Hello,

We supply meter cabinets to grid operators and need a three-pole selective main circuit breaker to sit ahead of the meter. When a socket circuit shorts today, the main breaker often drops out too and the whole building is dark. We want the small breaker behind the meter to clear the fault alone, with supply returning by itself. If the fault stays, the main breaker must disconnect. Switching on into a short circuit must be limited in the same way.

Ratings are 230/400 V, 50 Hz, 40 A and 25 kA, with an instantaneous response between 200 and 250 A (E characteristic) and 6 kV impulse. Breakers downstream are B or C types up to 25 A. There is no auxiliary supply, but a neutral wire of 1 to 4 mm² is available at the lower right. Heat at 40 A must stay under 20 W for the whole unit.

It clips to a 35 mm EN 60715 rail and comes off with a screwdriver. The width is 81 mm, with poles on 27 mm centres, and a 45 mm nose passes through a 46 mm cover window. Keep it under 125 mm high and, when closed up, under 100 mm in front of the rail. Supply enters below and leaves above, on conductors of 1.5 to 50 mm² tightened to 4 Nm. It must be finger-safe (IP20).

Each pole is switched by hand on its own, and must trip even if someone holds it on. The operator must be able to close off the handles with a sealing wire or a 3 mm shackle.

We expect 60,000 a year at a middle price. Our factory makes low-voltage switchgear. Our moulding presses take only small case tools, and our people calibrate each pole from the front after it has been closed.

Regards

# The design

**Staying in while the fault is cleared**

Two breakers in series see the same fault current, so the main breaker needs a way to wait. A plain time delay would let 25 kA through for at least 10 ms, which is about 6 million A²s. Copper of 6.2 mm², all I have room to wind as a trip coil, melts at about 3 million. A fuse would survive its duty but would not restore the supply.

So I open a main contact at once and leave a second, bypass contact shut across it, in series with a resistor. The resistor is 13.5 turns of 1.4 mm nichrome, 0.84 m long: 1.1 µΩm × 0.84 m / 1.54 mm² = 0.60 ohm. A dead short then draws about 380 A, while a C25 breaker needs 250 A to trip at once. That leaves 0.32 ohm for the rest of the loop; on a longer line the C25 may be too slow. In 30 ms the wire takes about 2.6 kJ. Its 10.8 g would rise by 500 to 600 K if it kept all of that, so it sits on a steatite former between two steatite shells, away from the plastic.

If the fault stays, the current heats a bimetal in the bypass. That strip is 3.5 by 0.8 mm and, in a 1.1 µΩm grade, has about 6 milliohm, so it takes roughly 0.9 kW and should trip the pole in about 30 ms.

**Three equal poles, 27 mm each**

One wide case would need large tools and still hold three separate mechanisms. I use three like poles, each with a base and a lid that meet at 13.5 mm, riveted and then stacked. One base tool and one lid tool serve all of them. The shells differ only in a small corner insert: the right pole gets the neutral terminal, the others a blank plug.

The shells are flame-retardant PA6-GF30, moulded across the pole with walls of mostly 1.5 mm. At 180,000 pairs a year steel tools are justified. They ask for 0.6 degrees of draft and openings on the seam; the lid needs one slide for the flag window and snap sockets. Spigots on the base reach into the lid round the rivets, to lengthen the creepage path from live parts.

**Opening fast and killing the arc**

The series coil has 6.25 turns, so 225 A gives about 1,400 ampere-turns. Over a 3.4 mm gap that is 0.52 T, or about 2.6 N on the 25 mm² ring where the 7 mm plunger faces the hollow core, ignoring the steel's own share. The return spring holds it back with 1 N, and after 0.8 mm the shut arm adds about 7 N (13.6 N × 11 mm / 20.4 mm). By the same sum the coil then pulls with 4.5 N, so the plunger needs its speed to get past that. Its motion must be worked out before a test can settle the response current. A glass-fibre push rod lifts the main arm by about 7 degrees, and the arc's own field carries it on to 13 degrees. The gap is then 5.7 mm at the nearer edge of the tips.

Two arcs can arise, one at each contact. Separate chutes would mean 22 small plates a pole. One set of 11 steel plates with two notches serves both, and a partition keeps the arcs apart above it. Eleven plates make 12 gaps; at about 30 V each they oppose the supply with 360 V, above its 325 V peak. At 253 V the peak is 358 V, so plates must be added if a gap gives less. The gas leaves downward through a duct in the back, away from the user.

**Returning to service**

The main arm must stay open until the load side is healthy. A small armature drops in front of the arm's heel and holds it 6 degrees open. Its coil, 1,950 turns of about 150 ohm, is fed from the load side through a 25 ohm thermistor and back to neutral. Load voltage lifts the armature and the arm snaps shut; in a short circuit there is no voltage, so it stays open. The same happens at every switching-on, so closing onto a fault puts only the resistor in circuit. A bought snap switch cuts the coil off once the arm is shut. An electronic release could do this too, but would need its own supply.

**A latch a bimetal can move**

With the contacts shut, the link to the handle carries (2 × 13.6 N × 11 mm + 9.8 N × 10.3 mm) / 8.4 mm, about 48 N, from the contact and opening springs. If the latch held that directly, the bimetal would have to overcome some 10 N of friction. I put a catch between them: the link acts 1.7 mm from the catch's peg and the beak rests on the latch at 8.5 mm, so the latch sees a fifth, 10 N, and lets go at about 2 N. When it does, the catch folds and the contacts open even with the handle held. The catch is C45, hardened to 48 HRC; the latch is PPS, tapped for two M2.5 trip screws. A key reaches these through a slot in the closed pole's nose, which the front cap later hides.

**Terminals, rail and cover**

If the terminal screw moved outward to open, it would need nearly 10 mm more depth. Here the screw stays put, bears on the copper tongue and draws a steel cage forward. The cage opens to 9.6 by 9.6 mm; a 50 mm² conductor is about 9 mm across. At 4 Nm an M6 screw pulls about 3.3 kN, so the cage is folded double at the front for 3.6 mm of thread.

Fixed hooks take the rail's upper lip. A sprung steel slider on the middle pole snaps behind the lower one, with 6 N at rest and 13 N when a screwdriver has drawn it 3.2 mm.

A clear polycarbonate flap covers the handles. It has a quarter-turn bolt and lugs for wire or shackle.

**Making and joining**

Copper and steel strip parts are stamped, screws and plungers are cold headed, and springs and link are formed from wire. Thermistor, snap switch, trip screws, pivot pins and the lock's O-ring are bought.

Current paths are welded and brazed outside the case. Into each base go the pivot pin, handle spring, handle, supply side, arc chute, load side with mechanism, link and opening spring. The lid, already carrying the closing magnet, shuts over them and three rivets close the pole. The trip screws are then set under current. Three poles are stacked and riveted; slider, neutral bar, front cap and cover follow.

**Check against the brief**

- Width and pitch: met, 81 and 27 mm.
- Height: met, 113 mm including the slider's eye, 116 mm with the slider drawn.
- Depth: met, 88 mm in front of the rail floor with the flap shut.
- Cover window: the nose is 45 mm and fits. The flap's sealing lug reaches 0.5 mm below it and uses all the clearance on that side, so the cabinet cover can catch there. This stays open: the lug must be shortened.
- Rail: met, with a 35.5 mm recess; a screwdriver frees the slider.
- Conductors: met, supply below, load above, 9.6 mm opening that closes to nothing. The thread at 4 Nm is to be tested.
- Neutral wire: a push-in clamp at the lower right takes 1 to 4 mm²; its grip is to be tested.
- Heat: in each pole the coil (1.2 W) and main bimetal (2.5 W in a 0.5 µΩm grade) are the largest known shares. I estimate 17 W at most for the unit, to be tested.
- Response at 200 to 250 A: not shown; 225 A is the aim, to be tested. The coil or the springs must change if the plunger stalls there.
- 25 kA, selectivity, 6 kV and IP20: to be tested. For a C25 beyond 0.32 ohm of loop, selectivity is unsolved: the resistor must be lowered, or the buyer asked for the longest lines.
- Separate switching and tripping with the handle held: met by the layout.
- Sealing: met, with 3.2 mm holes for the 3 mm shackle.
- Small case tools, and setting from the front after closing: met.
- Middle price: not costed. The closing magnet and its wiring, three times over, are the first place to look.

Two more weak spots remain. The closing magnet has little in hand: an estimated 7.5 N at 195 V against 6 N needed. And if the neutral is missing, the load stays on the resistor until its heat trips the pole. I estimate 3 s at 40 A but 20 minutes at 3 A, with the shells at up to 160 °C. Both need early tests. The magnet needs a larger winding if it falls short, and the heat reaching the case beside the shells must be worked out before release.

design.py (build123d, millimetres) builds the pieces and their assembly, and ends with product, the parts list, where each made piece names the folder of its shop programs. Its other words: bodies: what moves as one, the first standing still; joins: how the copies of a body hold; joints: a tree, each at 0 in the pose drawn; after: joints that move first; holds_by: the pair that keeps a setting, or hand, or load; stops: copies that meet at the end of a range; loops: pins that close a linkage; couples: gears, screws, belts and cables; followers: pushed along until they touch; springs: their two ends; order: each copy with the way it comes from, and how far; show: about six seconds of the product at work; stands: false if it is held, hung or bolted down; mounted: what a wall, door or bench holds; yearly: how many are made in a year; spec: the ratings, loads, sizes and flows of such a product; tools: tool points with their payload; harnesses: wires and cables with their ends, holds and runs, cut to length. Part 1 of 3:

FILE: design.py
"""Three-pole selective main circuit breaker, E 40 A, for the hat rail."""
from contextlib import contextmanager
from math import acos, atan2, cos, degrees, dist, hypot, radians, sin

from build123d import *

# In a pole, x runs across from its left face, u forward from the rail floor (u = -y) and z up; side views are (u, z).

# Case
POLES, PITCH, HEIGHT, WALL, RIB, DRAFT, PLAY = 3, 27, 110, 1.5, 1.4, 0.6, 0.1
WIDTH, SEAM, FAR = POLES * PITCH, PITCH / 2, PITCH - WALL
SHOULDER, NOSE, NOSE_LO, NOSE_HI = 44, 73, 32.5, 77.5  # DIN 43880 nose, 45 high
RAIL_LO, RAIL_HI, RAIL_LIP = 37.25, 72.75, 1.6  # EN 60715 hat rail, 35 +-0.3 wide, lips 1 or 1.5
STEP_BACK, STEP_FRONT, STEP_LO, STEP_HI = 62, 70, 63, 74  # seat of the front cap
AXLE, DRUM_R, DRUM_X = (70, 55), 6, (1.7, 12)
POLE_RIVETS, STACK_RIVETS = [(40.5, 95.5), (5.5, 46.5), AXLE], [(6.5, 100), (5.5, 11), (36, 18.5)]
WALLED_RIVETS = POLE_RIVETS[:2] + STACK_RIVETS
RIVET_D, RIVET_WALL, RIVET_SEAT, BOSS_R = 2.5, 0.4, 1, 3.3
SPIGOT_X, AXLE_SLEEVE_X, AXLE_SLEEVE_R, LAP_X = 22.5, 17.5, 2.3, 21.5  # how far the base reaches into the lid
DUCT_U, DUCT_Z, LINER_U, LAP_T = -2.6, (4.2, 20), 2.65, 1  # exhaust duct and thick back wall
SKIN_T, LIP_INSET, LIP_X, LIP_U, LIP_Z, LIP_TOP = 0.9, 0.75, SEAM + 3, 70.9, 34.5, 46  # stepped seam of the nose
OVALS, PORT, PORT_D = [(30, 92.3), (37.2, 43)], (35.5, 51.7), 4.6
PORT_STUD, PORT_SEAT = 2.5, 0.8
WINDOW, PANE_T = (19, 25, 37.7, 40.7), 0.5
HOOK_X, HOOK_LO, HOOK_HI, HOOK_CATCH, SOCKET = 20.5, 48.6, 69.5, 67, (3.2, 3.4)  # snap sockets
WEDGE_U, BLOCK_X, BLOCK_U, POCKET_LO, POCKET_HI, SLIDER_STROKE = -4.9, 4.3, -3.8, 23.5, 35.5, 3.2
OUTLINE = [(0, 0), (WALL, 0), (WALL, 2.7), (8.7, 2.7), (8.7, 0), (SHOULDER, 0, 1), (SHOULDER, NOSE_LO), (NOSE, NOSE_LO, 0.8),
           (NOSE, STEP_LO), (STEP_FRONT, STEP_LO), (STEP_FRONT, STEP_HI), (STEP_BACK, STEP_HI), (STEP_BACK, NOSE_HI),
           (SHOULDER, NOSE_HI), (SHOULDER, HEIGHT, 1.3), (-0.6, HEIGHT), (-0.6, 100.5), (0, 100.5)]
ROOM = [(WALL, DUCT_Z[0]), (9.8, DUCT_Z[0]), (9.8, WALL), (SHOULDER - WALL, WALL), (SHOULDER - WALL, NOSE_LO + WALL),
        (NOSE - WALL, NOSE_LO + WALL), *[(u - WALL, z - WALL) for u, z, *_ in OUTLINE[8:15]], (WALL, HEIGHT - WALL)]

# Terminals for 50 mm2; all strips are given by their centre lines
TOP_X, TOP_Z, BOTTOM_Z, THREAD, SCREW_L, HEAD_D, HEAD_H = 7.7, 104, 6, 6, 14.5, 7.8, 3.5
TONGUE_U, TONGUE_T, TONGUE_W = 22.3, 2, 7.6
TONGUE_FACE, THREAD_L, CAGE_RIBS = TONGUE_U + TONGUE_T / 2, SCREW_L - 1.2, (14.5, 20, 25, 30)
CAGE_T, CAGE_R, CAGE_L, OPENING, CAGE_SET = 1.8, 1, 8.6, 9.6, 0.6
CAGE_HALF, CAGE_TRAVEL = (OPENING + CAGE_T) / 2, (-CAGE_SET, OPENING - CAGE_SET)
CAGE_BACK, CAGE_ROOM = TONGUE_T + OPENING + CAGE_T / 2, (ROOM[1][0], 37)
CAGE_GUIDE, CAGE_LAP = CAGE_HALF + CAGE_T / 2 + PLAY, -1.5 * CAGE_T - 0.03
CAGE = [(4, -CAGE_T / 2), (-CAGE_HALF, -CAGE_T / 2), (-CAGE_HALF, CAGE_BACK), (CAGE_HALF, CAGE_BACK),
        (CAGE_HALF, CAGE_LAP), (-CAGE_HALF, CAGE_LAP)]
CROSS, CROSS_DEEP, CROSS_CONE = [(2.9, -0.55), (2.9, 0.55), (1, 0.55), (0.55, 1)], 2.8, (1.9, 1.2)  # for an ISO 4757 size 2 bit
SLOT_W, SLOT_DEEP = 1.3, 1.5  # for a 1.2 x 6.5 blade
BIMETAL_U, BIMETAL_T, BIMETAL_Z, MAIN_BIMETAL_X, BYPASS_BIMETAL_X = 35.5, 0.8, (62.5, 92), (9, 15.8), (3.3, 6.8)
BIMETAL_FACE, BRACKET_Z, BRAID_Z = BIMETAL_U + BIMETAL_T, 95, 71
LOWER_TONGUE = [(TONGUE_U, 1.7), (TONGUE_U, 15), (28.7, 15)]
UPPER_TONGUE = [(TONGUE_U, 108.3), (TONGUE_U, BRACKET_Z), (BIMETAL_U - 1, BRACKET_Z), (BIMETAL_U - 1, BIMETAL_Z[1] - 4)]

# Series solenoid, measured up from the underside of its yoke
SOLENOID, YOKE_L, YOKE_T, YOKE_W = (34.6, 23.5), 25.5, 1.5, 12.2
YOKE = [(7.8, YOKE_T / 2), (-8.7, YOKE_T / 2), (-8.7, YOKE_L - YOKE_T / 2), (7.8, YOKE_L - YOKE_T / 2)]
COIL_WIRE, COIL_R, COIL_PITCH, COIL_TURNS, COIL_START, COIL_LEG, COIL_BEND = 2.8, 6, 2.92, 6.25, 4.2, 8, 4.2
COIL_FOOT, COIL_TOP, COIL_TAIL = LOWER_TONGUE[1][1] + TONGUE_T / 2 - SOLENOID[1], COIL_START + COIL_TURNS * COIL_PITCH, 7.6
PLUNGER_D, PLUNGER_Z, STROKE, CORE_L, CORE_BORE, ROD_D, ROD_SEAT, ROD_L = 7, -1.3, 3.4, 6, 4.8, 2, 3, 17.1
CORE_Z, ROD_BORE = YOKE_L - YOKE_T - CORE_L, ROD_D + 0.1
PLUNGER_L = CORE_Z - STROKE - PLUNGER_Z

# Contacts and the arc chute that serves both
MAIN_X, MAIN_T, BYPASS_X, BYPASS_T, PARTITION_X = 17.5, 2, 5.3, 1.5, (9.3, 10.9)
CHAMBER_X, CHAMBER_FRONT, ROOF_T = (WALL + PLAY, FAR - PLAY), 31.4, 2
TIP, TIP_SIZE, HORN_U, HORN_T, RUNNER_T = (27.9, 52), (4, 3.4, 1), 23.2, 1.5, 1
SILL, FEED_U, FEED_X = TIP[1] - TIP_SIZE[2], SOLENOID[0] + COIL_R + (COIL_WIRE + HORN_T) / 2, 21
HORN = [(HORN_U + HORN_T / 2, 17.5), (HORN_U + HORN_T / 2, SILL - HORN_T / 2), (FEED_U, SILL - HORN_T / 2), (FEED_U, 44.2)]
TAIL_X, TAIL_Z = (SEAM, 24), BRACKET_Z - (TONGUE_T + RUNNER_T) / 2
RUNNER = [(3.2, 21), (3.2, 40.8), (11, 43.6), (20.5, 58), (20.5, 69.5), (10.5, 76), (10.5, TAIL_Z), (30, TAIL_Z)]
PLATES, PLATE_PITCH, PLATE_T, PLATE_U, PLATE_Z, PLATE_TAB, CHEEK_T = 11, 1.7, 0.8, 4.95, (21.8, 38.8), 8, 0.8
PLATES_U = [PLATE_U + n * PLATE_PITCH for n in range(PLATES)]

# Bypass resistor in its ceramic shells, and the strap that leads its heat to the bypass bimetal
RESISTOR_X, RESISTOR_U, RESISTOR_Z, RESISTOR_WIRE, RESISTOR_PITCH, RESISTOR_BENDS = 7.2, 18, 69.4, 1.4, 1.6, 27
FORMER_T, FORMER_FLAT, FORMER_Z, RESISTOR_BEND, RESISTOR_FOOT, JACKET = 4.4, 20.8, (68.4, 92.4), 2.1, 8, (10, 30.8)
STRAP_T, STRAP_U = 1.5, RESISTOR_U + JACKET[1] / 2
STRAP = [(STRAP_U + STRAP_T / 2, 69), (STRAP_U + STRAP_T / 2, 84.4), (BIMETAL_U - STRAP_T / 2, 86.9), (BIMETAL_U - STRAP_T / 2, 93.6)]
RESISTOR_R, RESISTOR_LEAD = (FORMER_T + RESISTOR_WIRE + PLAY) / 2, BIMETAL_U - 2 * PLAY - RESISTOR_U
RESISTOR_TOP, FOOT_Y = RESISTOR_BENDS * RESISTOR_PITCH / 2, RESISTOR_U - RUNNER[3][0] + (RUNNER_T + RESISTOR_WIRE) / 2

# Closing magnet: its armature points at the pivot and holds the main arm HOLD degrees open
MAGNET_X, MAGNET_ANGLE, MAGNET_R, FRAME_L, FRAME_T, FRAME_W = 18.2, 138, 34, 17, 1.2, 10
FRAME = [(-3.5, FRAME_T / 2), (6.7, FRAME_T / 2), (6.7, FRAME_L - FRAME_T / 2), (-3.5, FRAME_L - FRAME_T / 2)]
MAGNET_FLANGE, MAGNET_NOSE, PTC, PTC_D, PTC_T = 5.4, 3.3, (5.5, 62), 6.5, 2.5
ARMATURE_D, ARMATURE_PIN, ARMATURE_BORE, ARMATURE_DROP, ARMATURE_LIFT, CAM_R, HOLD = 5, 3, 7, 1.5, 0.4, 19, 6
ARMATURE_L, ARMATURE_CONE = MAGNET_R + FRAME_L - FRAME_T - ARMATURE_LIFT - CAM_R, (14, 15.5)
ARMATURE_TAPER = 0.5  # pin and heel lean by this over the drop: friction still holds the arm, whose thrust helps the magnet
SWITCH, SWITCH_SIZE, SWITCH_HOLES, SWITCH_PINS = (56.5, 40.6), (5, 6.5, 12.8), [(5, -3.25), (5, 3.25)], 5.08
SWITCH_X, FINGER_X, BUTTON_Z, BUTTON_OUT, BUTTON_TRAVEL = FAR - SWITCH_SIZE[0] / 2, 20.8, -1.8, 0.4, (-0.3, 0.7)

# Mechanism; carrier, arms and flag are drawn about the pivot
PIVOT, PIN_D, PIN_END, SLEEVE_D, CARRIER_X, LATCH_X, CATCH_T = (55, 50), 2.5, 0.4, 5, (8.1, 10.1), (10.2, 12.2), 1.2
SWING, OFF, PADDLE_ANGLE, CRANK_R, CRANK_ANGLE, OPEN, TRIP = 76, -69, 37, 4.3, 174, 13, 10
KNEE, CATCH_L, CATCH_ANGLE, CATCH_PEG_D, LATCH_PEG_D = (1, 8.5), 4.5, -40, 2.8, 2.4
BEAK, BEAK_ANGLE, TOOTH, BITE = 8.5, -108, 7.5, 0.5  # the catch passes a fifth of the link's force to the latch
RESET = 4  # at OFF the handle spring draws the catch this far past the latch's tooth, which springs back under it
PADDLE = [(3, -3.4), (12, -2, 1.4), (12, 2, 1.4), (3, 2.2)]
FEELER_Z, FEELER_D, FEELER_L, FEELERS = 64, 2.5, 8, [(12.8, 0.4), (5, 0.6)]  # trip screws: x, and gap to the cold bimetal
LINK_D, LINK_X, LINK_BEND, LINK_LEG = 1.5, 14.5, 2.2, 6.5
SPRING_Z, SPRING_WALL, TAIL_U, ARM_Z, KEY = -11, -2.5, (6, 9), (3, 8), (-11.5, 6)
FINGER = (*[SWITCH[0] - BUTTON_OUT - PIVOT[0] - u for u in (2.2, 0)], SWITCH[1] + BUTTON_Z - PIVOT[1] - 1)  # back, face and tip
TAIL_ANGLE, TAIL_EDGE, POST_R = -52, 2.9, 1.6
TORSION_R, TORSION_WIRE, TORSION_PITCH, TORSION_LEGS, TORSION_X = 3.8, 0.5, 0.55, (6.6, 4.2), 4

# Cover, slider and neutral terminal
COVER_U, FLAP_U, FLAP_LO, FLAP_HI, HINGE, HINGE_D = 75, 86, 44.5, 68, (81, 71.5), 2
HINGE_X, BASE_KNUCKLES = (SEAM, WIDTH - SEAM), [(2.9, 5.6), (7.9, 10.6)]
FLAP_TOP_U, KNUCKLE_U, LUG_X, LUG_HOLES = 76.5, 78.3, 41, [((80, 40), 3.2), ((83, 34.7), 2)]
LOCK, LOCK_D, LOCK_SEAT, LOCK_L, LOCK_HEAD, DIMPLE = (47.5, 61.5), 3, 85.5, 10, (5, 2.3), (47.5, 75)
LOCK_JOINT, BIT, RING_CORD = 79.5, (5.6, 1.3, 2.2), 1
LOCK_LEDGE = LOCK_SEAT - LOCK_L + BIT[2] + 3 * PLAY
SLIDER_T, SLIDER_Z, SLIDER_LIP, EYE, SLIDER_SPRING = 0.8, (1.5, POCKET_HI - 1.6), 30.3, 3, (-2.1, POCKET_LO)
SLIDER = [(-9.4, 0.6), (-11.6, 0.6), (-11.6, 4.4), (11.6, 4.4), (11.6, 0.6), (9.4, 0.6)]
EAR = [(-0.2, 37.6), (-RAIL_LIP, 39.1), (-RAIL_LIP, 39.9), (-2.1, 40.3), (-5.4, 37.7)]  # wedge on the lip, hold, lead-in, snap ramp
NEUTRAL_X, NEUTRAL_MOUTH, NEUTRAL_ANGLE = 21.5, (39.5, 3.5), 135
NEUTRAL_HOLE = (32.6, 12.9)  # keeps the neutral contact 5.5 mm clear of the lower tongue
NEUTRAL = [(24, 0), (36, 0), (SHOULDER, 0), (SHOULDER, 8), (40, 8), (31, 17), (24, 10)]
NEUTRAL_POCKET = [NEUTRAL[0], (NEUTRAL[0][0], -1), (SHOULDER + 1, -1), (SHOULDER + 1, NEUTRAL[3][1]), *NEUTRAL[4:]]
LEAF_KNEE, LEAF_BACK, LEAF_LEG = (-0.8, 11.2), (14.5, -18), (16.95, -48)  # along and across the conductor; length and angle
LEAF_T, LEAF_R, LEAF_STOP = 0.3, 2.2, [(12, 2.7), (15, 2.7)]
LEAF_X = (NEUTRAL_X + PLAY, PITCH - 1.2 - PLAY)
BAR_X, BAR_U, BAR_T, LEAD_NOTCH = (10, 74), (64.5, 67.5), 0.8, SEAM + 4  # neutral bar
CAP_PEGS = [(HOOK_X, HOOK_HI), (HOOK_X + 2 * PITCH, HOOK_HI)]
COVER_HOOKS = [(HOOK_X, HOOK_LO), (HOOK_X + PITCH, HOOK_HI), (HOOK_X + 2 * PITCH, HOOK_LO)]

# Coil springs: wire, outside diameter, active coils, free and fitted length
SPRINGS = {"contact": (0.65, 5, 6, 12.3, TAIL_U[0] - SPRING_WALL), "opening": (0.55, 5, 7, 13.7, 7),
           "latch": (0.2, 3, 8, 8.5, 6), "plunger": (0.3, 3.8, 8, 12.5, STROKE + CORE_BORE),
           "armature": (0.25, 2.7, 10, 12, ARMATURE_BORE + ARMATURE_LIFT),
           "slider": (0.5, 3.6, 10, 14.2, POCKET_HI - SLIDER_T - POCKET_LO)}

CUT, KEEP = Mode.SUBTRACT, Mode.INTERSECT
SIDE = (Plane((0, 0, 0), x_dir=(0, -1, 0), z_dir=(-1, 0, 0)), Vector(1, 0, 0))  # (u, z), drawn along x
FRONT = (Plane.XZ, Vector(0, -1, 0))  # (x, z), drawn along u
PLAN = (Plane.XY, Vector(0, 0, 1))  # (x, y), drawn along z


def turned(point, angle, about=(0, 0)):
    c, s = cos(radians(angle)), sin(radians(angle))
    return (about[0] + point[0] * c - point[1] * s, about[1] + point[0] * s + point[1] * c)


def bearing(a, b):
    return degrees(atan2(b[1] - a[1], b[0] - a[0]))


def xyz(x, point):
    """Where a point of the side view lies in the product, which stands on the slider's eye."""
    return (x, -point[0], point[1] + EYE)


def corner_angle(a, b, opposite):
    return degrees(acos((a * a + b * b - opposite ** 2) / (2 * a * b)))


def crank(handle):
    return turned((CRANK_R, 0), CRANK_ANGLE + handle, AXLE)


def collapse(handle):
    """How far the freed catch has turned when the carrier is open and the handle stands at this angle."""
    peg = turned(CATCH_PEG, -THROW, PIVOT)
    return bearing(peg, crank(handle)) - corner_angle(CATCH_L, dist(peg, crank(handle)), LINK_L) + THROW - CATCH_ANGLE


CRANK_ON, KNEE_ON, CATCH_PEG = crank(0), turned(KNEE, 0, PIVOT), turned((-CATCH_L, 0), CATCH_ANGLE, KNEE)
LATCH_PEG = turned((BEAK, -TOOTH), BEAK_ANGLE, CATCH_PEG)
CATCH_AT, LATCH_AT = (turned(peg, 0, PIVOT) for peg in (CATCH_PEG, LATCH_PEG))
LATCH_SEAT, LATCH_STOP, OPENING_SEAT, LINK_L = (1.2, 12.6), (-2.2, 3.6), (8.9, -10.3), dist(CRANK_ON, KNEE_ON)
CARRIER_SEAT = turned((LATCH_SEAT[0] + SPRINGS["latch"][4], LATCH_SEAT[1]), 0, LATCH_PEG)
THROW = bearing(PIVOT, KNEE_ON) - bearing(PIVOT, crank(OFF)) - corner_angle(hypot(*KNEE), dist(PIVOT, crank(OFF)), LINK_L)
WIPE, ROOF_Z = THROW - OPEN, turned((-30.5, ARM_Z[1] - 1), -OPEN, PIVOT)[1] + 0.97
SPRING_PEG = turned((-2.6, -7.6), -SWING)
TORSION_START = bearing((0, 0), SPRING_PEG) % 360 + degrees(acos((TORSION_R + TORSION_WIRE / 2 + 1.2) / hypot(*SPRING_PEG)))
TORSION_TURNS = 4.25 - TORSION_START / 360


@contextmanager
def layer(start, end, taper=0, mode=Mode.ADD, view=SIDE):
    """A sketch at start, extruded to end; it narrows by taper degrees."""
    plane, way = view
    with BuildSketch(Plane(way * start, plane.x_dir, plane.z_dir), mode=Mode.PRIVATE) as sketch:
        yield sketch
    solids = [Solid.extrude(face, way * (end - start)) for face in sketch.sketch.faces()]
    if taper:
        neutral = Plane(way * start, z_dir=way * (end - start))
        solids = [s.draft([f for f in s.faces() if abs(f.normal_at().dot(way)) < 0.5], neutral, taper) for s in solids]
    add(solids, mode=mode)


def box(a0, a1, b0, b1, mode=Mode.ADD):
    with Locations(((a0 + a1) / 2, (b0 + b1) / 2)):
        Rectangle(abs(a1 - a0), abs(b1 - b0), mode=mode)


def disc(radius, *centres, mode=Mode.ADD):
    with Locations(*centres):
        Circle(radius, mode=mode)


def bar(a, b, width, mode=Mode.ADD):
    SlotCenterPoint(((a[0] + b[0]) / 2, (a[1] + b[1]) / 2), b, width, mode=mode)


def poly(*corners, mode=Mode.ADD):
    """A polygon; a third number rounds its corner."""
    face = Face(Wire.make_polygon([c[:2] for c in corners]))
    for a, b, radius in (c for c in corners if len(c) == 3):
        face = face.fillet_2d(radius, [face.vertices().sort_by_distance((a, b, 0))[0]])
    add(face if face.normal_at().Z > 0 else -face, mode=mode)


def strip(path, thickness, radius=None):
    """The edge view of a bent strip."""
    with BuildLine(mode=Mode.PRIVATE) as middle:
        FilletPolyline(*path, radius=(radius or thickness) + thickness / 2)
    for face in trace(middle.edges(), thickness, mode=Mode.PRIVATE).faces():
        add(face if face.normal_at().Z > 0 else -face)


def slanted(origin, angle):
    return Locations(Location(origin, angle))


def round_piece(profile):
    with BuildPart() as piece:
        with BuildSketch(Plane.XZ):
            poly(*profile)
        revolve(axis=Axis.Z)
    return piece.part


# ---------------------------------------------------------------- case

def across(lid):
    """Turns a depth from a shell's own side face into x."""
    return (lambda depth: PITCH - depth) if lid else (lambda depth: depth)


def half_body(lid):
    """The solid outside of one shell."""
    x = across(lid)
    with BuildPart() as body:
        with layer(SEAM, x(0), DRAFT):
            poly(*OUTLINE)
        with layer(SEAM, x(WALL), DRAFT):  # wedge with the fixed rail hook
            poly((1, 109), (-0.3, 109), (WEDGE_U, 78), (WEDGE_U, 73), (-2.8, 71), (-RAIL_LIP, 71), (-RAIL_LIP, RAIL_HI), (1, RAIL_HI))
        with layer(SEAM, x(5), DRAFT):  # pad in the rail's trough
            poly((1, 57.5), (1, 67.4), (0, 67.4), (-1.7, 67), (-1.7, 58), (0, 57.5))
        with layer(SEAM, x(BLOCK_X), DRAFT):  # slider block
            poly((1, 0), (1, RAIL_LO), (-2.6, RAIL_LO), (BLOCK_U, 36.5), (BLOCK_U, 0))
        with layer(x(2.6), x(BLOCK_X)):  # slider guides
            box(-3.6, -1.3, 0.5, 10)
            box(-3.6, -1.3, 26, 36)
        with layer(x(BLOCK_X), x(8.8), DRAFT, CUT):  # cored under them
            box(-1.3, 0, DUCT_Z[1] + 1.2, 36)
        with layer(x(0), x(2), mode=CUT):  # relief at the edge of the rail floor
            box(-1, 0.4, 43, 53)
    return body.part


def seam_step():
    """Round the upper terminal the seam steps over to the screw's axis."""
    poly((-2, 108.2), (3, 108.2), (3, 106), (30, 106), (30, 98.3), (46, 98.3), (46, 112), (-2, 112))


def handle_opening():
    disc(DRUM_R + 0.2, AXLE)
    poly(*[turned(corner, PADDLE_ANGLE - SWING, AXLE) for corner in PADDLE[:2]], AXLE)  # the paddle lands here when off


def cage_ribs(low, high):
    """They guide a cage and take the screwdriver's torque."""
    for u in CAGE_RIBS:
        box(u - RIB / 2, u + RIB / 2, low, high)


def hollow_out(lid):
    x, gap = across(lid), 0.3 if lid else 0.02
    with layer(x(WALL), x(PITCH - TOP_X + 1), -DRAFT, CUT):
        poly(*ROOM)
    with layer(x(3), SEAM, -DRAFT, CUT):  # core of the wedge
        poly((2, 74.2), (2, 95), (-0.9, 95), (-3.4, 78), (-3.4, 74.2))
    back, roof, tongue, horn = CAGE_ROOM[0], BOTTOM_Z + 4.5, TONGUE_U - TONGUE_T / 2 - gap, HORN[0][1] - gap
    with layer(x(WALL), SEAM, DRAFT):
        disc(BOSS_R, *WALLED_RIVETS)
        for u, z in WALLED_RIVETS[1:3]:
            box(1, u, z - 2, z + 2)
        # Walls that keep the arc gas from the supply terminal and its tongue
        poly((back - RIB, 3.5), (back, 3.5), (back, roof), (tongue, roof), (tongue, 16.1), (HORN_U + 1, 16.1), (HORN_U + 1, horn),
             (tongue - RIB, horn), (tongue - RIB, roof + RIB), (back - RIB, roof + RIB))
        box(TONGUE_FACE + gap, CAGE_ROOM[1], roof, roof + RIB)
    for middle, low, high in ((TOP_X, TOP_Z - 4.4, HEIGHT - 1), (SEAM, 1, BOTTOM_Z + 4.6)):
        with layer(x(WALL), middle, DRAFT):  # a thicker wall keeps the screw heads from a finger
            box(SHOULDER - 2.6, SHOULDER - 1, low, high)
    with layer(x(WALL), x(3), 10):  # fences with a lead-in for arc chute, runner, fixed contact and partition
        for u in (7, 16):
            box(u, u + 4, PLATE_Z[0] - PLAY - RIB, PLATE_Z[0] - PLAY)
        box(RUNNER[3][0] - 0.55 - RIB, RUNNER[3][0] - 0.55, 59, 65)
        box(HORN_U + HORN_T + 0.05, HORN_U + HORN_T + 0.05 + RIB, 28, 40)
        box(26.3, 26.3 + RIB, 44, SILL - HORN_T)
        box(CHAMBER_FRONT + RIB + PLAY, CHAMBER_FRONT + 2 * RIB + PLAY, 53, 61)
        box(23, CHAMBER_FRONT, ROOF_Z + ROOF_T + 0.05, FORMER_Z[0] - PLAY)


def exhaust(lid):
    # The gas passes behind the rivet and leaves downward, clear of conductor and slider
    x, lap = across(lid), 0 if lid else LAP_T + PLAY
    with layer(x(BLOCK_X + 1), SEAM, -DRAFT, CUT):
        box(DUCT_U + lap, 2, DUCT_Z[0] + PLAY, DUCT_Z[1] - lap)
        for u in (2.2, 5.8):
            box(u, u + 2.3, 2, DUCT_Z[0] + 1)


def rivet_bores(lid, mode):
    for start, centres in ((SPIGOT_X, WALLED_RIVETS), (AXLE_SLEEVE_X, [AXLE])):
        with layer(start + PLAY, across(lid)(0), -DRAFT, mode):
            disc((RIVET_D + PLAY) / 2, *centres)


def rivet_seats(lid, mode):
    x, (u, z) = across(lid), POLE_RIVETS[0]
    with layer(x(0), x(RIVET_SEAT), mode=mode):
        disc(2.6, *POLE_RIVETS, *STACK_RIVETS)
        box(u, SHOULDER + 1, z - 2.1, z + 2.1)


def pierce(lid):
    x = across(lid)
    exhaust(lid)
    with layer(x(10), SEAM, -DRAFT, CUT):  # room for the blade that draws the slider
        box(BLOCK_U - 1, -0.5, -1, 2.2)
    with layer(SEAM + 1 if lid else FEELERS[1][0] - 1.2, SEAM, -DRAFT, CUT):  # under the front cap a key reaches the trip screws
        box(STEP_FRONT - 2, STEP_FRONT + 1, STEP_LO + PLAY, FEELER_Z + 1.2)
    with layer(x(WALL - PIN_END), x(5), mode=CUT):  # bore of the pivot pin
        disc(PIN_D / 2 + 0.02, PIVOT)
    with layer(POCKET_LO, POCKET_HI, mode=CUT, view=PLAN):  # trough of the slider spring
        disc(3.7, (SEAM, -BLOCK_U))
    with layer(x(SEAM - 3.7), SEAM, -DRAFT, CUT):  # room for the slider's tab
        box(BLOCK_U - 1, -0.5, POCKET_HI - SLIDER_T - SLIDER_STROKE, POCKET_HI)
    for middle, z, face, inward in ((TOP_X, TOP_Z, HEIGHT, -1), (SEAM, BOTTOM_Z, 0, 1)):
        with layer(SHOULDER - 3, SHOULDER + 1, mode=CUT, view=FRONT):
            disc(3.5, (middle, z))
        with layer(face - 0.2 * inward, face + 1.7 * inward, 20, CUT, PLAN):  # conductor funnel
            box(middle - 5.5, middle + 5.5, -22, -11)
    with layer(HEIGHT - 0.4, HEIGHT + 1, mode=CUT, view=PLAN), Locations((TOP_X, -7.5)):  # groove for a marker tag
        RectangleRounded(12, 2.6, 0.6)
    rivet_bores(lid, CUT)
    rivet_seats(lid, CUT)
    with layer(x(0), x(0.4), mode=CUT), Locations(*OVALS):
        SlotOverall(8.2, 6.8, rotation=90)


def make_base():
    su, sz = SOLENOID
    with BuildPart() as base:
        add(half_body(False))
        with layer(TOP_X, SEAM, -DRAFT, CUT):
            seam_step()
        hollow_out(False)
        with layer(WALL, SEAM, -DRAFT, CUT):
            handle_opening()
        with layer(0, WALL):  # handle cheek
            disc(DRUM_R, AXLE)
        with layer(WALL, TORSION_X + 0.2):  # arbor of the handle spring
            disc(BOSS_R, AXLE)
        with layer(TORSION_X, AXLE_SLEEVE_X, DRAFT):  # the handle's journal, which also insulates its rivet
            disc(AXLE_SLEEVE_R, AXLE)
        with layer(WALL, 6.5, DRAFT):  # anchor of the handle spring
            disc(1.2, turned(SPRING_PEG, 0, AXLE))
        with layer(WALL, BYPASS_X - BYPASS_T / 2 - 0.2):  # pivot seat, which guides the bypass arm
            disc(3.6, PIVOT)
        with layer(SEAM, SPIGOT_X, DRAFT):  # spigots give 11 mm of creepage to the rivets
            disc(2.25, *WALLED_RIVETS)
        with layer(WALL, SEAM, DRAFT):  # a lap over the seam gives 10 mm of creepage to rail and slider
            box(1, LINER_U, DUCT_Z[1] - LAP_T - 2 * PLAY, POLE_RIVETS[1][1])
        with layer(SEAM, LAP_X, DRAFT):
            low, high, top = DUCT_Z[0] + 2 * PLAY, DUCT_Z[1], POLE_RIVETS[1][1] - 2 - PLAY
            poly((DUCT_U, low), (DUCT_U + LAP_T, low), (DUCT_U + LAP_T, high - LAP_T), (WALL + LAP_T, high - LAP_T), (WALL + LAP_T, top),
                 (WALL, top), (WALL, high), (DUCT_U, high))
        with layer(WALL, LIP_X, DRAFT):  # a lip in the seam keeps arms and springs 6.3 mm from a finger on the nose
            box(SHOULDER, NOSE - LIP_INSET, NOSE_LO + LIP_INSET, LIP_TOP)
            box(0, LIP_U, LIP_Z, HEIGHT, CUT)
        with layer(WALL, SEAM - CAGE_GUIDE, DRAFT):  # beside the lower cage
            cage_ribs(1, BOTTOM_Z + 5)
        with layer(WALL, TOP_X - CAGE_GUIDE, mode=CUT):  # room for the upper cage
            box(CAGE_ROOM[0] + 0.05, CAGE_ROOM[1], TOP_Z - 4.4, TOP_Z + 4.4)
        with layer(WALL, 13, DRAFT):  # its wall is slit for the tongue, and takes the screwdriver's push on it
            box(11, 36, TOP_Z - 4.5 - RIB, TOP_Z - 4.5)
            box(28, 28 + RIB, BRACKET_Z + TONGUE_T / 2, TOP_Z - 5)
            box(TONGUE_U - 1.02, TONGUE_U + 1.02, 0, HEIGHT, CUT)
        with layer(WALL, RESISTOR_X - JACKET[0] / 2):  # the resistor stands off the wall on two ribs
            box(5, 5 + RIB, FORMER_Z[0] + 2, FORMER_Z[1] - 3)
            box(STRAP_U - 2, STRAP_U - 0.05, FORMER_Z[0] + 2, FORMER_Z[1] - 3)
        with layer(WALL, 3):  # fences of resistor and heat strap
            box(8, 17, FORMER_Z[0] - 2 * PLAY - RIB, FORMER_Z[0] - 2 * PLAY)
            box(8, 17, FORMER_Z[1] + 2 * PLAY, FORMER_Z[1] + 2 * PLAY + RIB)
            for u, z in STRAP[::2]:
                box(u + STRAP_T / 2 + 0.05, u + STRAP_T / 2 + RIB, z + 0.5, z + 4)
        with layer(WALL, MAIN_X + YOKE[1][0] - YOKE_T / 2, DRAFT):  # seat of the yoke
            box(su - 3, su - 3 + RIB, sz - 0.5, sz + YOKE_L - 1)
            box(su + 2, su + 2 + RIB, sz - 0.5, sz + YOKE_L + 0.5)
        with layer(WALL, 12, DRAFT):
            box(su - 4, SHOULDER - 1, sz - 2.6, sz - 0.05)
            box(su + 2.4, SHOULDER - 1, sz + YOKE_L + 0.05, sz + YOKE_L + RIB)
            box(su + YOKE_W / 2 + 0.05, SHOULDER - 1, sz + YOKE_L - 4, sz + YOKE_L + RIB)
        z = sz + PLUNGER_Z + 0.14
        with layer(WALL, MAIN_X + 3, DRAFT):  # back stop of the plunger
            poly((su - 4.5, z - 2.4), (su - 2, z - 2.4), (su - 0.8, z - 0.8), (su - 0.8, z), (su - 4.5, z))
        z = PIVOT[1] + OPENING_SEAT[1]
        with layer(WALL, SEAM, DRAFT):  # seat of the opening spring
            box(NOSE - 3, NOSE - 1, z + 2.7, z + 2.7 + RIB)
            box(NOSE - 3, NOSE - 1, NOSE_LO + 1, z - 2.9)
        pierce(False)
        with layer(0, WALL, mode=CUT):
            disc((PORT_STUD + PLAY) / 2, PORT)
        with layer(0, PORT_SEAT, mode=CUT):
            disc(PORT_D / 2, PORT)
        with layer(0, 0.5, mode=CUT):  # small pocket at the upper back corner
            box(0.6, 3, 102.6, 105)
    return base.part


def make_lid():
    su, sz = SOLENOID
    with BuildPart() as lid:
        with layer(SEAM, TOP_X, -DRAFT):
            poly(*OUTLINE)
        with layer(TOP_X, SEAM, -DRAFT, KEEP):
            seam_step()
        add(half_body(True))
        hollow_out(True)
        with layer(LIP_X + 2 * PLAY, SEAM, -1.5, CUT):  # tapered rebate for the base's lip
            box(SHOULDER, NOSE - SKIN_T, NOSE_LO + SKIN_T, LIP_TOP)
        with layer(DRUM_X[1] + 0.2, SEAM + 1):  # handle cheek
            disc(DRUM_R, AXLE)
            box(NOSE - WALL, FLAP_U, 0, HEIGHT, KEEP)
        with layer(FAR, DRUM_X[1] + 0.2, DRAFT):
            disc(BOSS_R, AXLE)
            box(0, NOSE - 0.6, 0, HEIGHT, KEEP)
        with layer(FAR, 23):  # pivot seat
            disc(2.7, PIVOT)
        with layer(FAR, FAR - 3):  # pegs that locate the cut-off switch, and a seat that grips the magnet frame
            disc(0.95, *[turned(hole, 0, SWITCH) for hole in SWITCH_HOLES])
            with slanted(PIVOT, MAGNET_ANGLE), Locations((MAGNET_R + FRAME_L / 2, 0)):
                Rectangle(FRAME_L + 2 * RIB, FRAME_W + 2 * RIB)
                Rectangle(FRAME_L + PLAY, FRAME_W - 0.08, mode=CUT)
        with layer(FAR, FAR - 1.5), Locations((su, sz + YOKE_T / 2)):  # seat of the yoke
            Rectangle(YOKE_W + 2.6, YOKE_T + 2.6)
            Rectangle(YOKE_W + 4 * PLAY, YOKE_T + 4 * PLAY, mode=CUT)
        with layer(FAR, MAGNET_X - 1.2, DRAFT), slanted(PIVOT, MAGNET_ANGLE):  # takes the arm's thrust off the armature's pin
            poly((22.5, ARMATURE_PIN / 2), (25.5, ARMATURE_PIN / 2), (25.5, 3.8), (22.5, 3))
        with layer(FAR, RESISTOR_X + JACKET[0] / 2 + PLAY, DRAFT):  # holds the resistor down
            box(7, 7 + RIB, 79, 90)
        with layer(FAR, LINK_X + LINK_D / 2 + PLAY, DRAFT):  # keeps the link in
            box(61.3, 62.7, 55, 61)
        with layer(SEAM, SEAM + 6, DRAFT):  # ridge behind the neutral bar
            box(STEP_BACK - 0.5, BAR_U[0] - 0.05, STEP_HI - 0.5, STEP_HI + BAR_T - PLAY)
        with layer(LEAD_NOTCH, SEAM, -DRAFT, CUT):  # the neutral leads come out here, onto the bar's top
            box(STEP_BACK - 2, STEP_BACK + 1, STEP_HI + BAR_T, NOSE_HI - WALL - PLAY)
        with layer(FAR, TOP_X + CAGE_GUIDE, DRAFT):  # beside the upper cage
            cage_ribs(TOP_Z - 5, HEIGHT - 1)
        with layer(FAR, SEAM + CAGE_GUIDE, DRAFT):  # beside the lower cage, and walls of the neutral pocket
            cage_ribs(1, BOTTOM_Z + 5)
            poly((22.7, 1), (43, 1), (43, 9.3), (40.6, 9.3), (37.5, 12.4), (37.5, 18.8), (31, 18.8), (22.7, 10.5))
        with layer(NEUTRAL_X, PITCH, -DRAFT, CUT):
            poly(*NEUTRAL_POCKET)
        with layer(NEUTRAL_X - 2, NEUTRAL_X, mode=CUT):
            disc(0.8, NEUTRAL_HOLE)
        for z, wall in ((HOOK_LO, NOSE), (HOOK_HI, STEP_FRONT)):  # ledges of the snap sockets
            with layer(FAR, HOOK_X - 1.6, DRAFT):
                box(HOOK_CATCH, wall - 1, z - 1.7 - RIB, z - 1.7)
                box(HOOK_CATCH, wall - 1, z + 1.7, z + (3.5 if z == HOOK_HI else 6))
        with layer(HOOK_CATCH, NOSE + 1, mode=CUT, view=FRONT):
            lid_windows()
        with layer(SPIGOT_X + 0.2, SEAM, -DRAFT, CUT):
            disc(2.22, *WALLED_RIVETS)
        with layer(AXLE_SLEEVE_X + 0.2, DRUM_X[1], -DRAFT, CUT):
            disc(AXLE_SLEEVE_R - PLAY, AXLE)
        pierce(True)
    return lid.part


def lid_windows():
    box(*WINDOW)
    with Locations((HOOK_X, HOOK_LO), (HOOK_X, HOOK_HI)):
        Rectangle(*SOCKET)


def snap_hook(x, z, root, face):
    # A split peg whose two barbs catch behind a socket's ledges
    with layer(root, HOOK_CATCH, DRAFT, view=FRONT):
        for way in (-1, 1):
            box(x - 1.5, x + 1.5, z + way * 0.45, z + way * 1.65)
    with layer(x - 1.4, x + 1.4), Locations((HOOK_CATCH, z)):
        for way in (-1, 1):
            poly((0, way * 0.52), (0, way * 2.1), (-0.6, way * 2.1), (-1.8, way * 1.65), (-1.8, way * 0.52))
    with layer(root, face, mode=CUT, view=FRONT):
        for way in (-1, 1):
            box(x - 1.4, x + 1.4, z + way * 1.65, z + way * 2.7)


def make_front_cap():
    with BuildPart() as cap:
        with layer(STEP_BACK + PLAY, NOSE, DRAFT, view=FRONT):
            box(0, WIDTH, STEP_LO, NOSE_HI)
        fillet(cap.edges().filter_by(Axis.X).group_by(Axis.Y)[0].sort_by(Axis.Z)[-1], 1.3)
        with layer(NOSE - 1.4, STEP_BACK, -DRAFT, CUT, FRONT):
            box(WALL, WIDTH - WALL, STEP_LO - 1, NOSE_HI - WALL)
        with layer(NOSE - 1.4, BAR_U[0] - 1, DRAFT, view=FRONT):  # ribs that hold the neutral bar
            for x in (BAR_X[0] - 0.7, PITCH, 2 * PITCH, BAR_X[1] + 0.7):
                box(x - RIB / 2, x + RIB / 2, STEP_LO + 1, NOSE_HI - 1)
        with layer(BAR_U[1] + 0.05, STEP_BACK, -DRAFT, CUT, FRONT):
            box(PITCH - 1, 2 * PITCH + 1, STEP_LO, STEP_HI + BAR_T)
        with layer(STEP_FRONT, STEP_BACK, -DRAFT, CUT, FRONT):
            box(-1, WIDTH + 1, STEP_LO - 1, STEP_HI + 0.05)
        with layer(STEP_FRONT, NOSE, mode=CUT, view=FRONT), Locations(COVER_HOOKS[1]):
            Rectangle(3.4, 4.6)
        with layer(NOSE - 1.4, NOSE - 4.4, view=FRONT), Locations(*CAP_PEGS):  # pressed into the outer poles' sockets
            Rectangle(SOCKET[0] + 0.08, SOCKET[1] + 0.08)
            Circle(0.7, mode=CUT)
    return cap.part


def make_window_pane():
    # Film behind the flag's window; it keeps arc gas in and probes out
    with BuildPart() as pane:
        with layer(0, -PANE_T, view=FRONT):
            RectangleRounded(WINDOW[1] - WINDOW[0] + 0.8, WINDOW[3] - WINDOW[2] + 3, 0.5)
    return pane.part


def tip_passage(mode):
    # The dividing wall passes over the main fixed tip as it goes into the base
    with layer(HORN_U - PLAY, CHAMBER_FRONT + RIB, mode=mode, view=FRONT):
        box(*PARTITION_X, 0, TIP[1] + 2 * PLAY)


def make_partition():
    # Shuts the contact chamber off from the mechanism and parts its two arcs; its slits guide the arms and its roof stops them
    back, horn = RUNNER[3][0] + RUNNER_T / 2 + PLAY, HORN_U - PLAY
    with BuildPart() as partition:
        with layer(CHAMBER_FRONT, RUNNER[0][0], DRAFT, view=FRONT):
            box(*PARTITION_X, PLATE_Z[1], ROOF_Z + 1)
        with layer(0, PITCH, mode=KEEP):
            poly((4.2, 0), (horn, 0), (horn, SILL), (CHAMBER_FRONT, SILL + PLAY), (CHAMBER_FRONT, HEIGHT), (back + PLAY, HEIGHT),
                 (back + PLAY, 57.6), (11.5, 43), (4.2, 40.3))
        with layer(CHAMBER_FRONT, back, DRAFT, view=FRONT):
            box(*CHAMBER_X, ROOF_Z, ROOF_Z + ROOF_T)
        with layer(CHAMBER_FRONT, CHAMBER_FRONT + RIB, view=FRONT):
            box(*CHAMBER_X, SILL + PLAY, ROOF_Z + ROOF_T)
            for x, thickness in ((MAIN_X, MAIN_T), (BYPASS_X, BYPASS_T)):
                box(x - thickness / 2 - 0.4, x + thickness / 2 + 0.4, 0, ROOF_Z, CUT)
        tip_passage(CUT)
    return partition.part


def rivet(length):
    inner, outer, end = RIVET_D / 2 - RIVET_WALL, RIVET_D / 2, length - 2 * RIVET_SEAT
    return round_piece([(inner, -0.4, 0.6), (2.2, -0.4, 0.3), (2.2, 0), (outer, 0), (outer, end), (2.2, end),
                        (2.2, end + 0.4, 0.3), (inner, end + 0.4, 0.6)])


def make_pole_rivet():
    return rivet(PITCH)


def make_stack_rivet():
    return rivet(WIDTH)


def stud(centre, diameter, root, end, fitted):
    # Passes through a wall and is staked hot behind it
    height = 0.5 if end > root else -0.5
    with layer(root, end):
        disc(diameter / 2, centre)
    with layer(end, end + height * (1 if fitted else 1.5 ** 2)):
        disc(diameter / 2 * (1.5 if fitted else 1), centre)


def make_port_plug(fitted=True):
    with BuildPart() as plug:
        with layer(0, PORT_SEAT):
            Circle((PORT_D - PLAY) / 2)
        stud((0, 0), PORT_STUD, PORT_SEAT, WALL, fitted)
        with layer(0, 0.4, mode=CUT):
            Rectangle(PORT_D + 1, 1)
    return plug.part


def make_slider(fitted=True):
    back, top = SLIDER[2][1], SLIDER_Z[1]
    web = (-back - SLIDER_T / 2, -back + SLIDER_T / 2)
    with BuildPart() as slider:
        with layer(*SLIDER_Z, view=PLAN):
            strip(SLIDER, SLIDER_T)
        with layer(-SEAM, SEAM, mode=CUT):
            box(-1.8, 0, SLIDER_LIP, top)
        for x in (SLIDER[1][0], SLIDER[4][0]):
            with layer(x - SLIDER_T / 2, x + SLIDER_T / 2):  # ears behind the EN 60715 rail's lip; bend reliefs
                poly((-3.2, SLIDER_LIP), (-1.8, SLIDER_LIP), (-1.8, 31.3), (-0.2, 31.8), *EAR, (-5.4, 36.2), (-3.2, 35))
        with layer(*web, view=FRONT):
            poly((-7, 2), (-4, -EYE, 1), (4, -EYE, 1), (7, 2))
            if not fitted:
                box(-3.4, 3.4, top, top + 4.2)
        with layer(*web, mode=CUT, view=FRONT):
            poly((-2.8, -1), (2.8, -1), (2.8, 4, 1.5), (-2.8, 4, 1.5))
            box(-1.6, 1.6, 24, 32)
        if fitted:
            with layer(-3.4, 3.4):
                strip([(-back, top - 0.5), (-back, POCKET_HI - SLIDER_T / 2), (-0.8, POCKET_HI - SLIDER_T / 2)], SLIDER_T)
    return slider.part


# ---------------------------------------------------------------- terminals and current paths

def make_cage():
    with BuildPart() as cage:
        with layer(-CAGE_L / 2, CAGE_L / 2, view=PLAN):
            strip(CAGE, CAGE_T, CAGE_R)
        with layer(-1, 4, mode=CUT, view=FRONT):
            Circle(THREAD / 2)
    return cage.part


def screw_profile(shank, length, head, height):
    top = length + height
    return [(0, 0), (shank / 2 - 0.3, 0), (shank / 2, 0.3), (shank / 2, length), (head / 2, length),
            (head / 2, top - 0.7), (head / 2 - 0.4, top - 0.25), (head / 2 - 1.2, top), (0, top)]


def cross_recess():
    return [turned(p, a) for a in range(0, 360, 90) for p in CROSS]


def terminal_profile():
    top = SCREW_L + HEAD_H
    return [*screw_profile(THREAD, SCREW_L, HEAD_D, HEAD_H)[:-1], (CROSS_CONE[0], top), (CROSS_CONE[1], top - CROSS_DEEP), (0, top - CROSS_DEEP)]


def make_terminal_screw():
    top = SCREW_L + HEAD_H
    with BuildPart() as screw:
        add(round_piece(terminal_profile()))
        with layer(top, top - CROSS_DEEP, mode=CUT, view=PLAN):
            poly(*cross_recess())
        with layer(top, top - SLOT_DEEP, mode=CUT, view=PLAN):
            Rectangle(HEAD_D + 1, SLOT_W)
    return screw.part


def make_lower_tongue():
    with BuildPart() as tongue:
        with layer(SEAM - TONGUE_W / 2, SEAM + TONGUE_W / 2):
            strip(LOWER_TONGUE, TONGUE_T)
    return tongue.part


def make_upper_tongue():
    with BuildPart() as tongue:
        with layer(TOP_X - TONGUE_W / 2, TOP_X + TONGUE_W / 2):
            strip([*UPPER_TONGUE[:2], (31, BRACKET_Z)], TONGUE_T)
        with layer(MAIN_BIMETAL_X[0] + 0.4, MAIN_BIMETAL_X[1]):  # bracket of the main bimetal
            strip([(26, BRACKET_Z), *UPPER_TONGUE[2:]], TONGUE_T)
        with layer(TOP_X, 21):  # lap for the runner's tail
            box(26, 31, BRACKET_Z - TONGUE_T / 2, BRACKET_Z + TONGUE_T / 2)
    return tongue.part


def bimetal(span):
    with BuildPart() as blade:
        with layer(0, BIMETAL_T, view=FRONT):
            RectangleRounded(span[1] - span[0], BIMETAL_Z[1] - BIMETAL_Z[0], 0.5, align=Align.MIN)
    return blade.part


def make_main_bimetal():
    return bimetal(MAIN_BIMETAL_X)


def make_bypass_bimetal():
    return bimetal(BYPASS_BIMETAL_X)


def make_fixed_contact():
    """Carries both fixed tips. The current comes from the front, so that its loop through the arm drives the arc into the chute."""
    (left, right), y = CHAMBER_X, -CHAMBER_FRONT
    with BuildPart() as contact:
        with layer(left, right):
            strip(HORN, HORN_T)
        with layer(0, HEIGHT, mode=CUT, view=PLAN):
            poly((0, y), (FEED_X - 4, y), (FEED_X, y - 4), (FEED_X, -NOSE), (0, -NOSE))
            poly((right + 1, y), (right - 2.7, y), (right + 1, y - 3.7))
    return contact.part


def make_contact_tip():
    with BuildPart() as tip:
        Box(*TIP_SIZE, align=(Align.CENTER, Align.CENTER, Align.MIN))
        chamfer(tip.edges().group_by(Axis.Z)[0], 0.2)
    return tip.part


def make_arc_runner():
    with BuildPart() as runner:
        with layer(*CHAMBER_X):
            strip([*RUNNER[:4], (RUNNER[3][0], 67.5)], RUNNER_T)
        with layer(*TAIL_X):  # tail to the upper tongue
            strip([(RUNNER[3][0], 67.5), *RUNNER[4:]], RUNNER_T)
    return runner.part


def make_arc_plate():
    left, right, (low, top) = CHAMBER_X[0] + CHEEK_T, CHAMBER_X[1] - CHEEK_T, PLATE_Z
    with BuildPart() as plate:
        with layer(-PLATE_T / 2, PLATE_T / 2, view=FRONT):
            poly((left, low, 0.5), (right, low, 0.5), (right, top, 0.5),
                 *[corner for x, half in ((MAIN_X, 4.5), (BYPASS_X + 0.7, 2.2))  # a notch under each contact
                   for corner in ((x + half, top, 0.5), (x, top - 10, half / 4), (x - half, top, 0.5))], (left, top, 0.5))
            with Locations((SEAM, sum(PLATE_Z) / 2)):
                Rectangle(CHAMBER_X[1] - CHAMBER_X[0], PLATE_TAB + 0.08)
    return plate.part


def make_chute_cheek():
    """The plates' tabs are pressed into its slots."""
    with BuildPart() as cheek:
        with layer(0, CHEEK_T):
            box(RUNNER[0][0] + RUNNER_T / 2 + 0.05, HORN_U - 0.05, *PLATE_Z)
            with Locations(*[(u, sum(PLATE_Z) / 2) for u in PLATES_U]):
                Rectangle(PLATE_T, PLATE_TAB, mode=CUT)
    return cheek.part


def make_resistor_former():
    with BuildPart() as former:
        with layer(*FORMER_Z, view=PLAN):
            SlotCenterToCenter(FORMER_FLAT, FORMER_T, rotation=90)
    return former.part


def make_resistor_shell():
    """Two are cemented round the winding. They take up the heat of a short circuit, and keep the hot wire from the case."""
    half = (FORMER_Z[1] - FORMER_Z[0]) / 2
    with BuildPart() as shell:
        with layer(-half, half, view=PLAN):
            RectangleRounded(*JACKET, 0.6)
            SlotCenterToCenter(FORMER_FLAT, 2 * (RESISTOR_R + PLAY) + RESISTOR_WIRE, rotation=90, mode=CUT)
        split(bisect_by=Plane.YZ, keep=Keep.BOTTOM)
        with layer(half - 2.4, half, mode=CUT, view=PLAN):  # way out for the upper lead
            box(-JACKET[0], 1 - RESISTOR_R, -JACKET[1], 1 - FORMER_FLAT / 2)
    return shell.part


def make_heat_strap():
    """Carries the bypass bimetal and warms it, so that a load left on the resistor trips the pole."""
    with BuildPart() as strap:
        with layer(CHAMBER_X[0], BYPASS_BIMETAL_X[1]):
            strip(STRAP, STRAP_T)
        with layer(STRAP_U, BIMETAL_U, mode=CUT, view=FRONT):
            disc((RESISTOR_WIRE + PLAY) / 2, (RESISTOR_X - RESISTOR_R, RESISTOR_Z + RESISTOR_TOP))
    return strap.part


def wire_piece(diameter, radius, *corners):
    """A wire that is bent at its corners."""
    with BuildPart() as piece:
        with BuildLine() as path:
            FilletPolyline(*corners, radius=radius) if radius else Line(*corners)
        with BuildSketch(Plane(corners[0], z_dir=Vector(corners[1]) - corners[0])):
            Circle(diameter / 2)
        sweep(path=path.wire())
    return piece.part


def coil_arc(diameter, radius, pitch, angle):
    """Part of a right-handed turn, from the x axis."""
    with BuildPart() as piece:
        with BuildLine():
            Helix(pitch, pitch * angle / 360, radius)
        with BuildSketch(Plane.XZ):
            disc(diameter / 2, (radius, 0))
        sweep(is_frenet=True)
    return piece.part


def make_resistor_winding():
    """Its foot laps the runner's back; its upper end sits in a hole of the heat strap."""
    r, half, rise = RESISTOR_R, FORMER_FLAT / 2, RESISTOR_PITCH / 2
    places = [Location((0, 0, n * rise), 180 * n) for n in range(RESISTOR_BENDS)]
    with BuildPart() as winding:
        with Locations(*places):
            add(Pos(Y=half) * coil_arc(RESISTOR_WIRE, r, RESISTOR_PITCH, 180))
        with Locations(*places[1:]):
            add(wire_piece(RESISTOR_WIRE, 0, (r, -half, 0), (r, half, 0)))
        add(wire_piece(RESISTOR_WIRE, RESISTOR_BEND, (r, FOOT_Y, -RESISTOR_FOOT), (r, FOOT_Y, 0), (r, half, 0)))
        add(wire_piece(RESISTOR_WIRE, 0, (-r, half, RESISTOR_TOP), (-r, -RESISTOR_LEAD, RESISTOR_TOP)))
    return winding.part

# ---------------------------------------------------------------- series solenoid and closing magnet

def make_series_coil():
    r = COIL_R
    with BuildPart() as coil:
        add(wire_piece(COIL_WIRE, COIL_BEND, (-r, COIL_LEG, COIL_FOOT), (-r, COIL_LEG, COIL_START), (-r, 0, COIL_START)))
        with Locations(*[Location((0, 0, COIL_START + n * COIL_PITCH / 4), 90 * (n + 2)) for n in range(int(4 * COIL_TURNS))]):
            add(coil_arc(COIL_WIRE, r, COIL_PITCH, 90))
        add(wire_piece(COIL_WIRE, 0, (0, -r, COIL_TOP), (COIL_TAIL, -r, COIL_TOP)))
    return coil.part


def yoke(path, thickness, width, forks):
    """A steel U whose legs are forked toward their tips."""
    with BuildPart() as piece:
        with layer(-width / 2, width / 2, view=FRONT):
            strip(path, thickness, 0.6 * thickness)
        for (tip, z), gap in zip((path[0], path[-1]), forks):
            with layer(z - thickness / 2, z + thickness / 2, mode=CUT, view=PLAN):
                bar((0, 0), (2 * tip, 0), gap)
    return piece.part


def make_yoke():
    return yoke(YOKE, YOKE_T, YOKE_W, [PLUNGER_D + 2.1, ROD_D + 1.2])


def make_magnet_frame():
    return yoke(FRAME, FRAME_T, FRAME_W, [ARMATURE_D + 2.1])


def bobbin(core, top, flange, flanges):
    with BuildPart() as piece:
        with layer(0, top, view=PLAN):
            Circle(core / 2 + 1)
        for z in flanges:
            with layer(z, z + 1, view=PLAN):
                Circle(flange)
        with layer(0, top, mode=CUT, view=PLAN):
            Circle(core / 2 + PLAY)
    return piece.part


def make_bobbin():
    return bobbin(PLUNGER_D, YOKE_L - YOKE_T - 1, COIL_R, [YOKE_T])


def magnet_bore():
    """Its cone keeps the armature captive."""
    low, high = (z + CAM_R - MAGNET_R - ARMATURE_DROP + 1.5 * PLAY for z in ARMATURE_CONE)
    pin, body = ARMATURE_PIN / 2 + PLAY, ARMATURE_D / 2 + PLAY
    return round_piece([(0, -MAGNET_NOSE - 1), (pin, -MAGNET_NOSE - 1), (pin, low), (body, high), (body, 2 * FRAME_L), (0, 2 * FRAME_L)])


def make_magnet_bobbin():
    with BuildPart() as piece:
        add(bobbin(ARMATURE_D, FRAME_L - FRAME_T, MAGNET_FLANGE, [FRAME_T, FRAME_L - FRAME_T - 1]))
        with layer(-MAGNET_NOSE, 0, view=PLAN):
            Circle(ARMATURE_D / 2 + 1)
        add(magnet_bore(), mode=CUT)
    return piece.part


def make_magnet_winding():
    with BuildPart() as winding:
        with layer(FRAME_T + 1, FRAME_L - FRAME_T - 1, view=PLAN):
            Circle(5.3)
            Circle(ARMATURE_D / 2 + 1, mode=CUT)
    return winding.part


CORE = [(1.15, CORE_BORE), (2.1, CORE_BORE), (2.1, 0), (3.55, 0), (3.55, CORE_L - 1), (4.5, CORE_L - 1), (4.5, CORE_L), (1.15, CORE_L)]
PLUNGER = [(0, 0), (PLUNGER_D / 2 - 0.3, 0), (PLUNGER_D / 2, 0.3), (PLUNGER_D / 2, PLUNGER_L), (ROD_BORE / 2, PLUNGER_L),
           (ROD_BORE / 2, PLUNGER_L - ROD_SEAT), (0, PLUNGER_L - ROD_SEAT)]
ARMATURE = [(0, 0), (ARMATURE_PIN / 2 - ARMATURE_TAPER, 0), (ARMATURE_PIN / 2, ARMATURE_DROP),
            (ARMATURE_PIN / 2, ARMATURE_CONE[0]), (ARMATURE_D / 2, ARMATURE_CONE[1]),
            (ARMATURE_D / 2, ARMATURE_L), (1.5, ARMATURE_L), (1.5, ARMATURE_L - ARMATURE_BORE), (0, ARMATURE_L - ARMATURE_BORE)]


def make_core():
    return round_piece(CORE)


def make_plunger():
    return round_piece(PLUNGER)


def make_armature():
    return round_piece(ARMATURE)


def rod(diameter, length, bore=0):
    with BuildPart() as piece:
        with layer(0, length, view=PLAN):
            Circle(diameter / 2)
            if bore:
                Circle(bore / 2, mode=CUT)
    return piece.part


def make_thermistor():
    return rod(PTC_D, PTC_T)


def make_cut_off_switch():
    thick, high, long = SWITCH_SIZE
    with BuildPart() as switch:
        with layer(-thick / 2, thick / 2):
            box(0, high, -long / 2, long / 2)
            disc(1, *SWITCH_HOLES, mode=CUT)
        with layer(-1, 1), GridLocations(0, SWITCH_PINS, 1, 3):
            box(high, high + 2.5, -0.25, 0.25)
        with layer(-1.5, 1.5, mode=CUT):
            box(0, 2 - BUTTON_TRAVEL[0], BUTTON_Z - 0.65, BUTTON_Z + 0.65)
    return switch.part
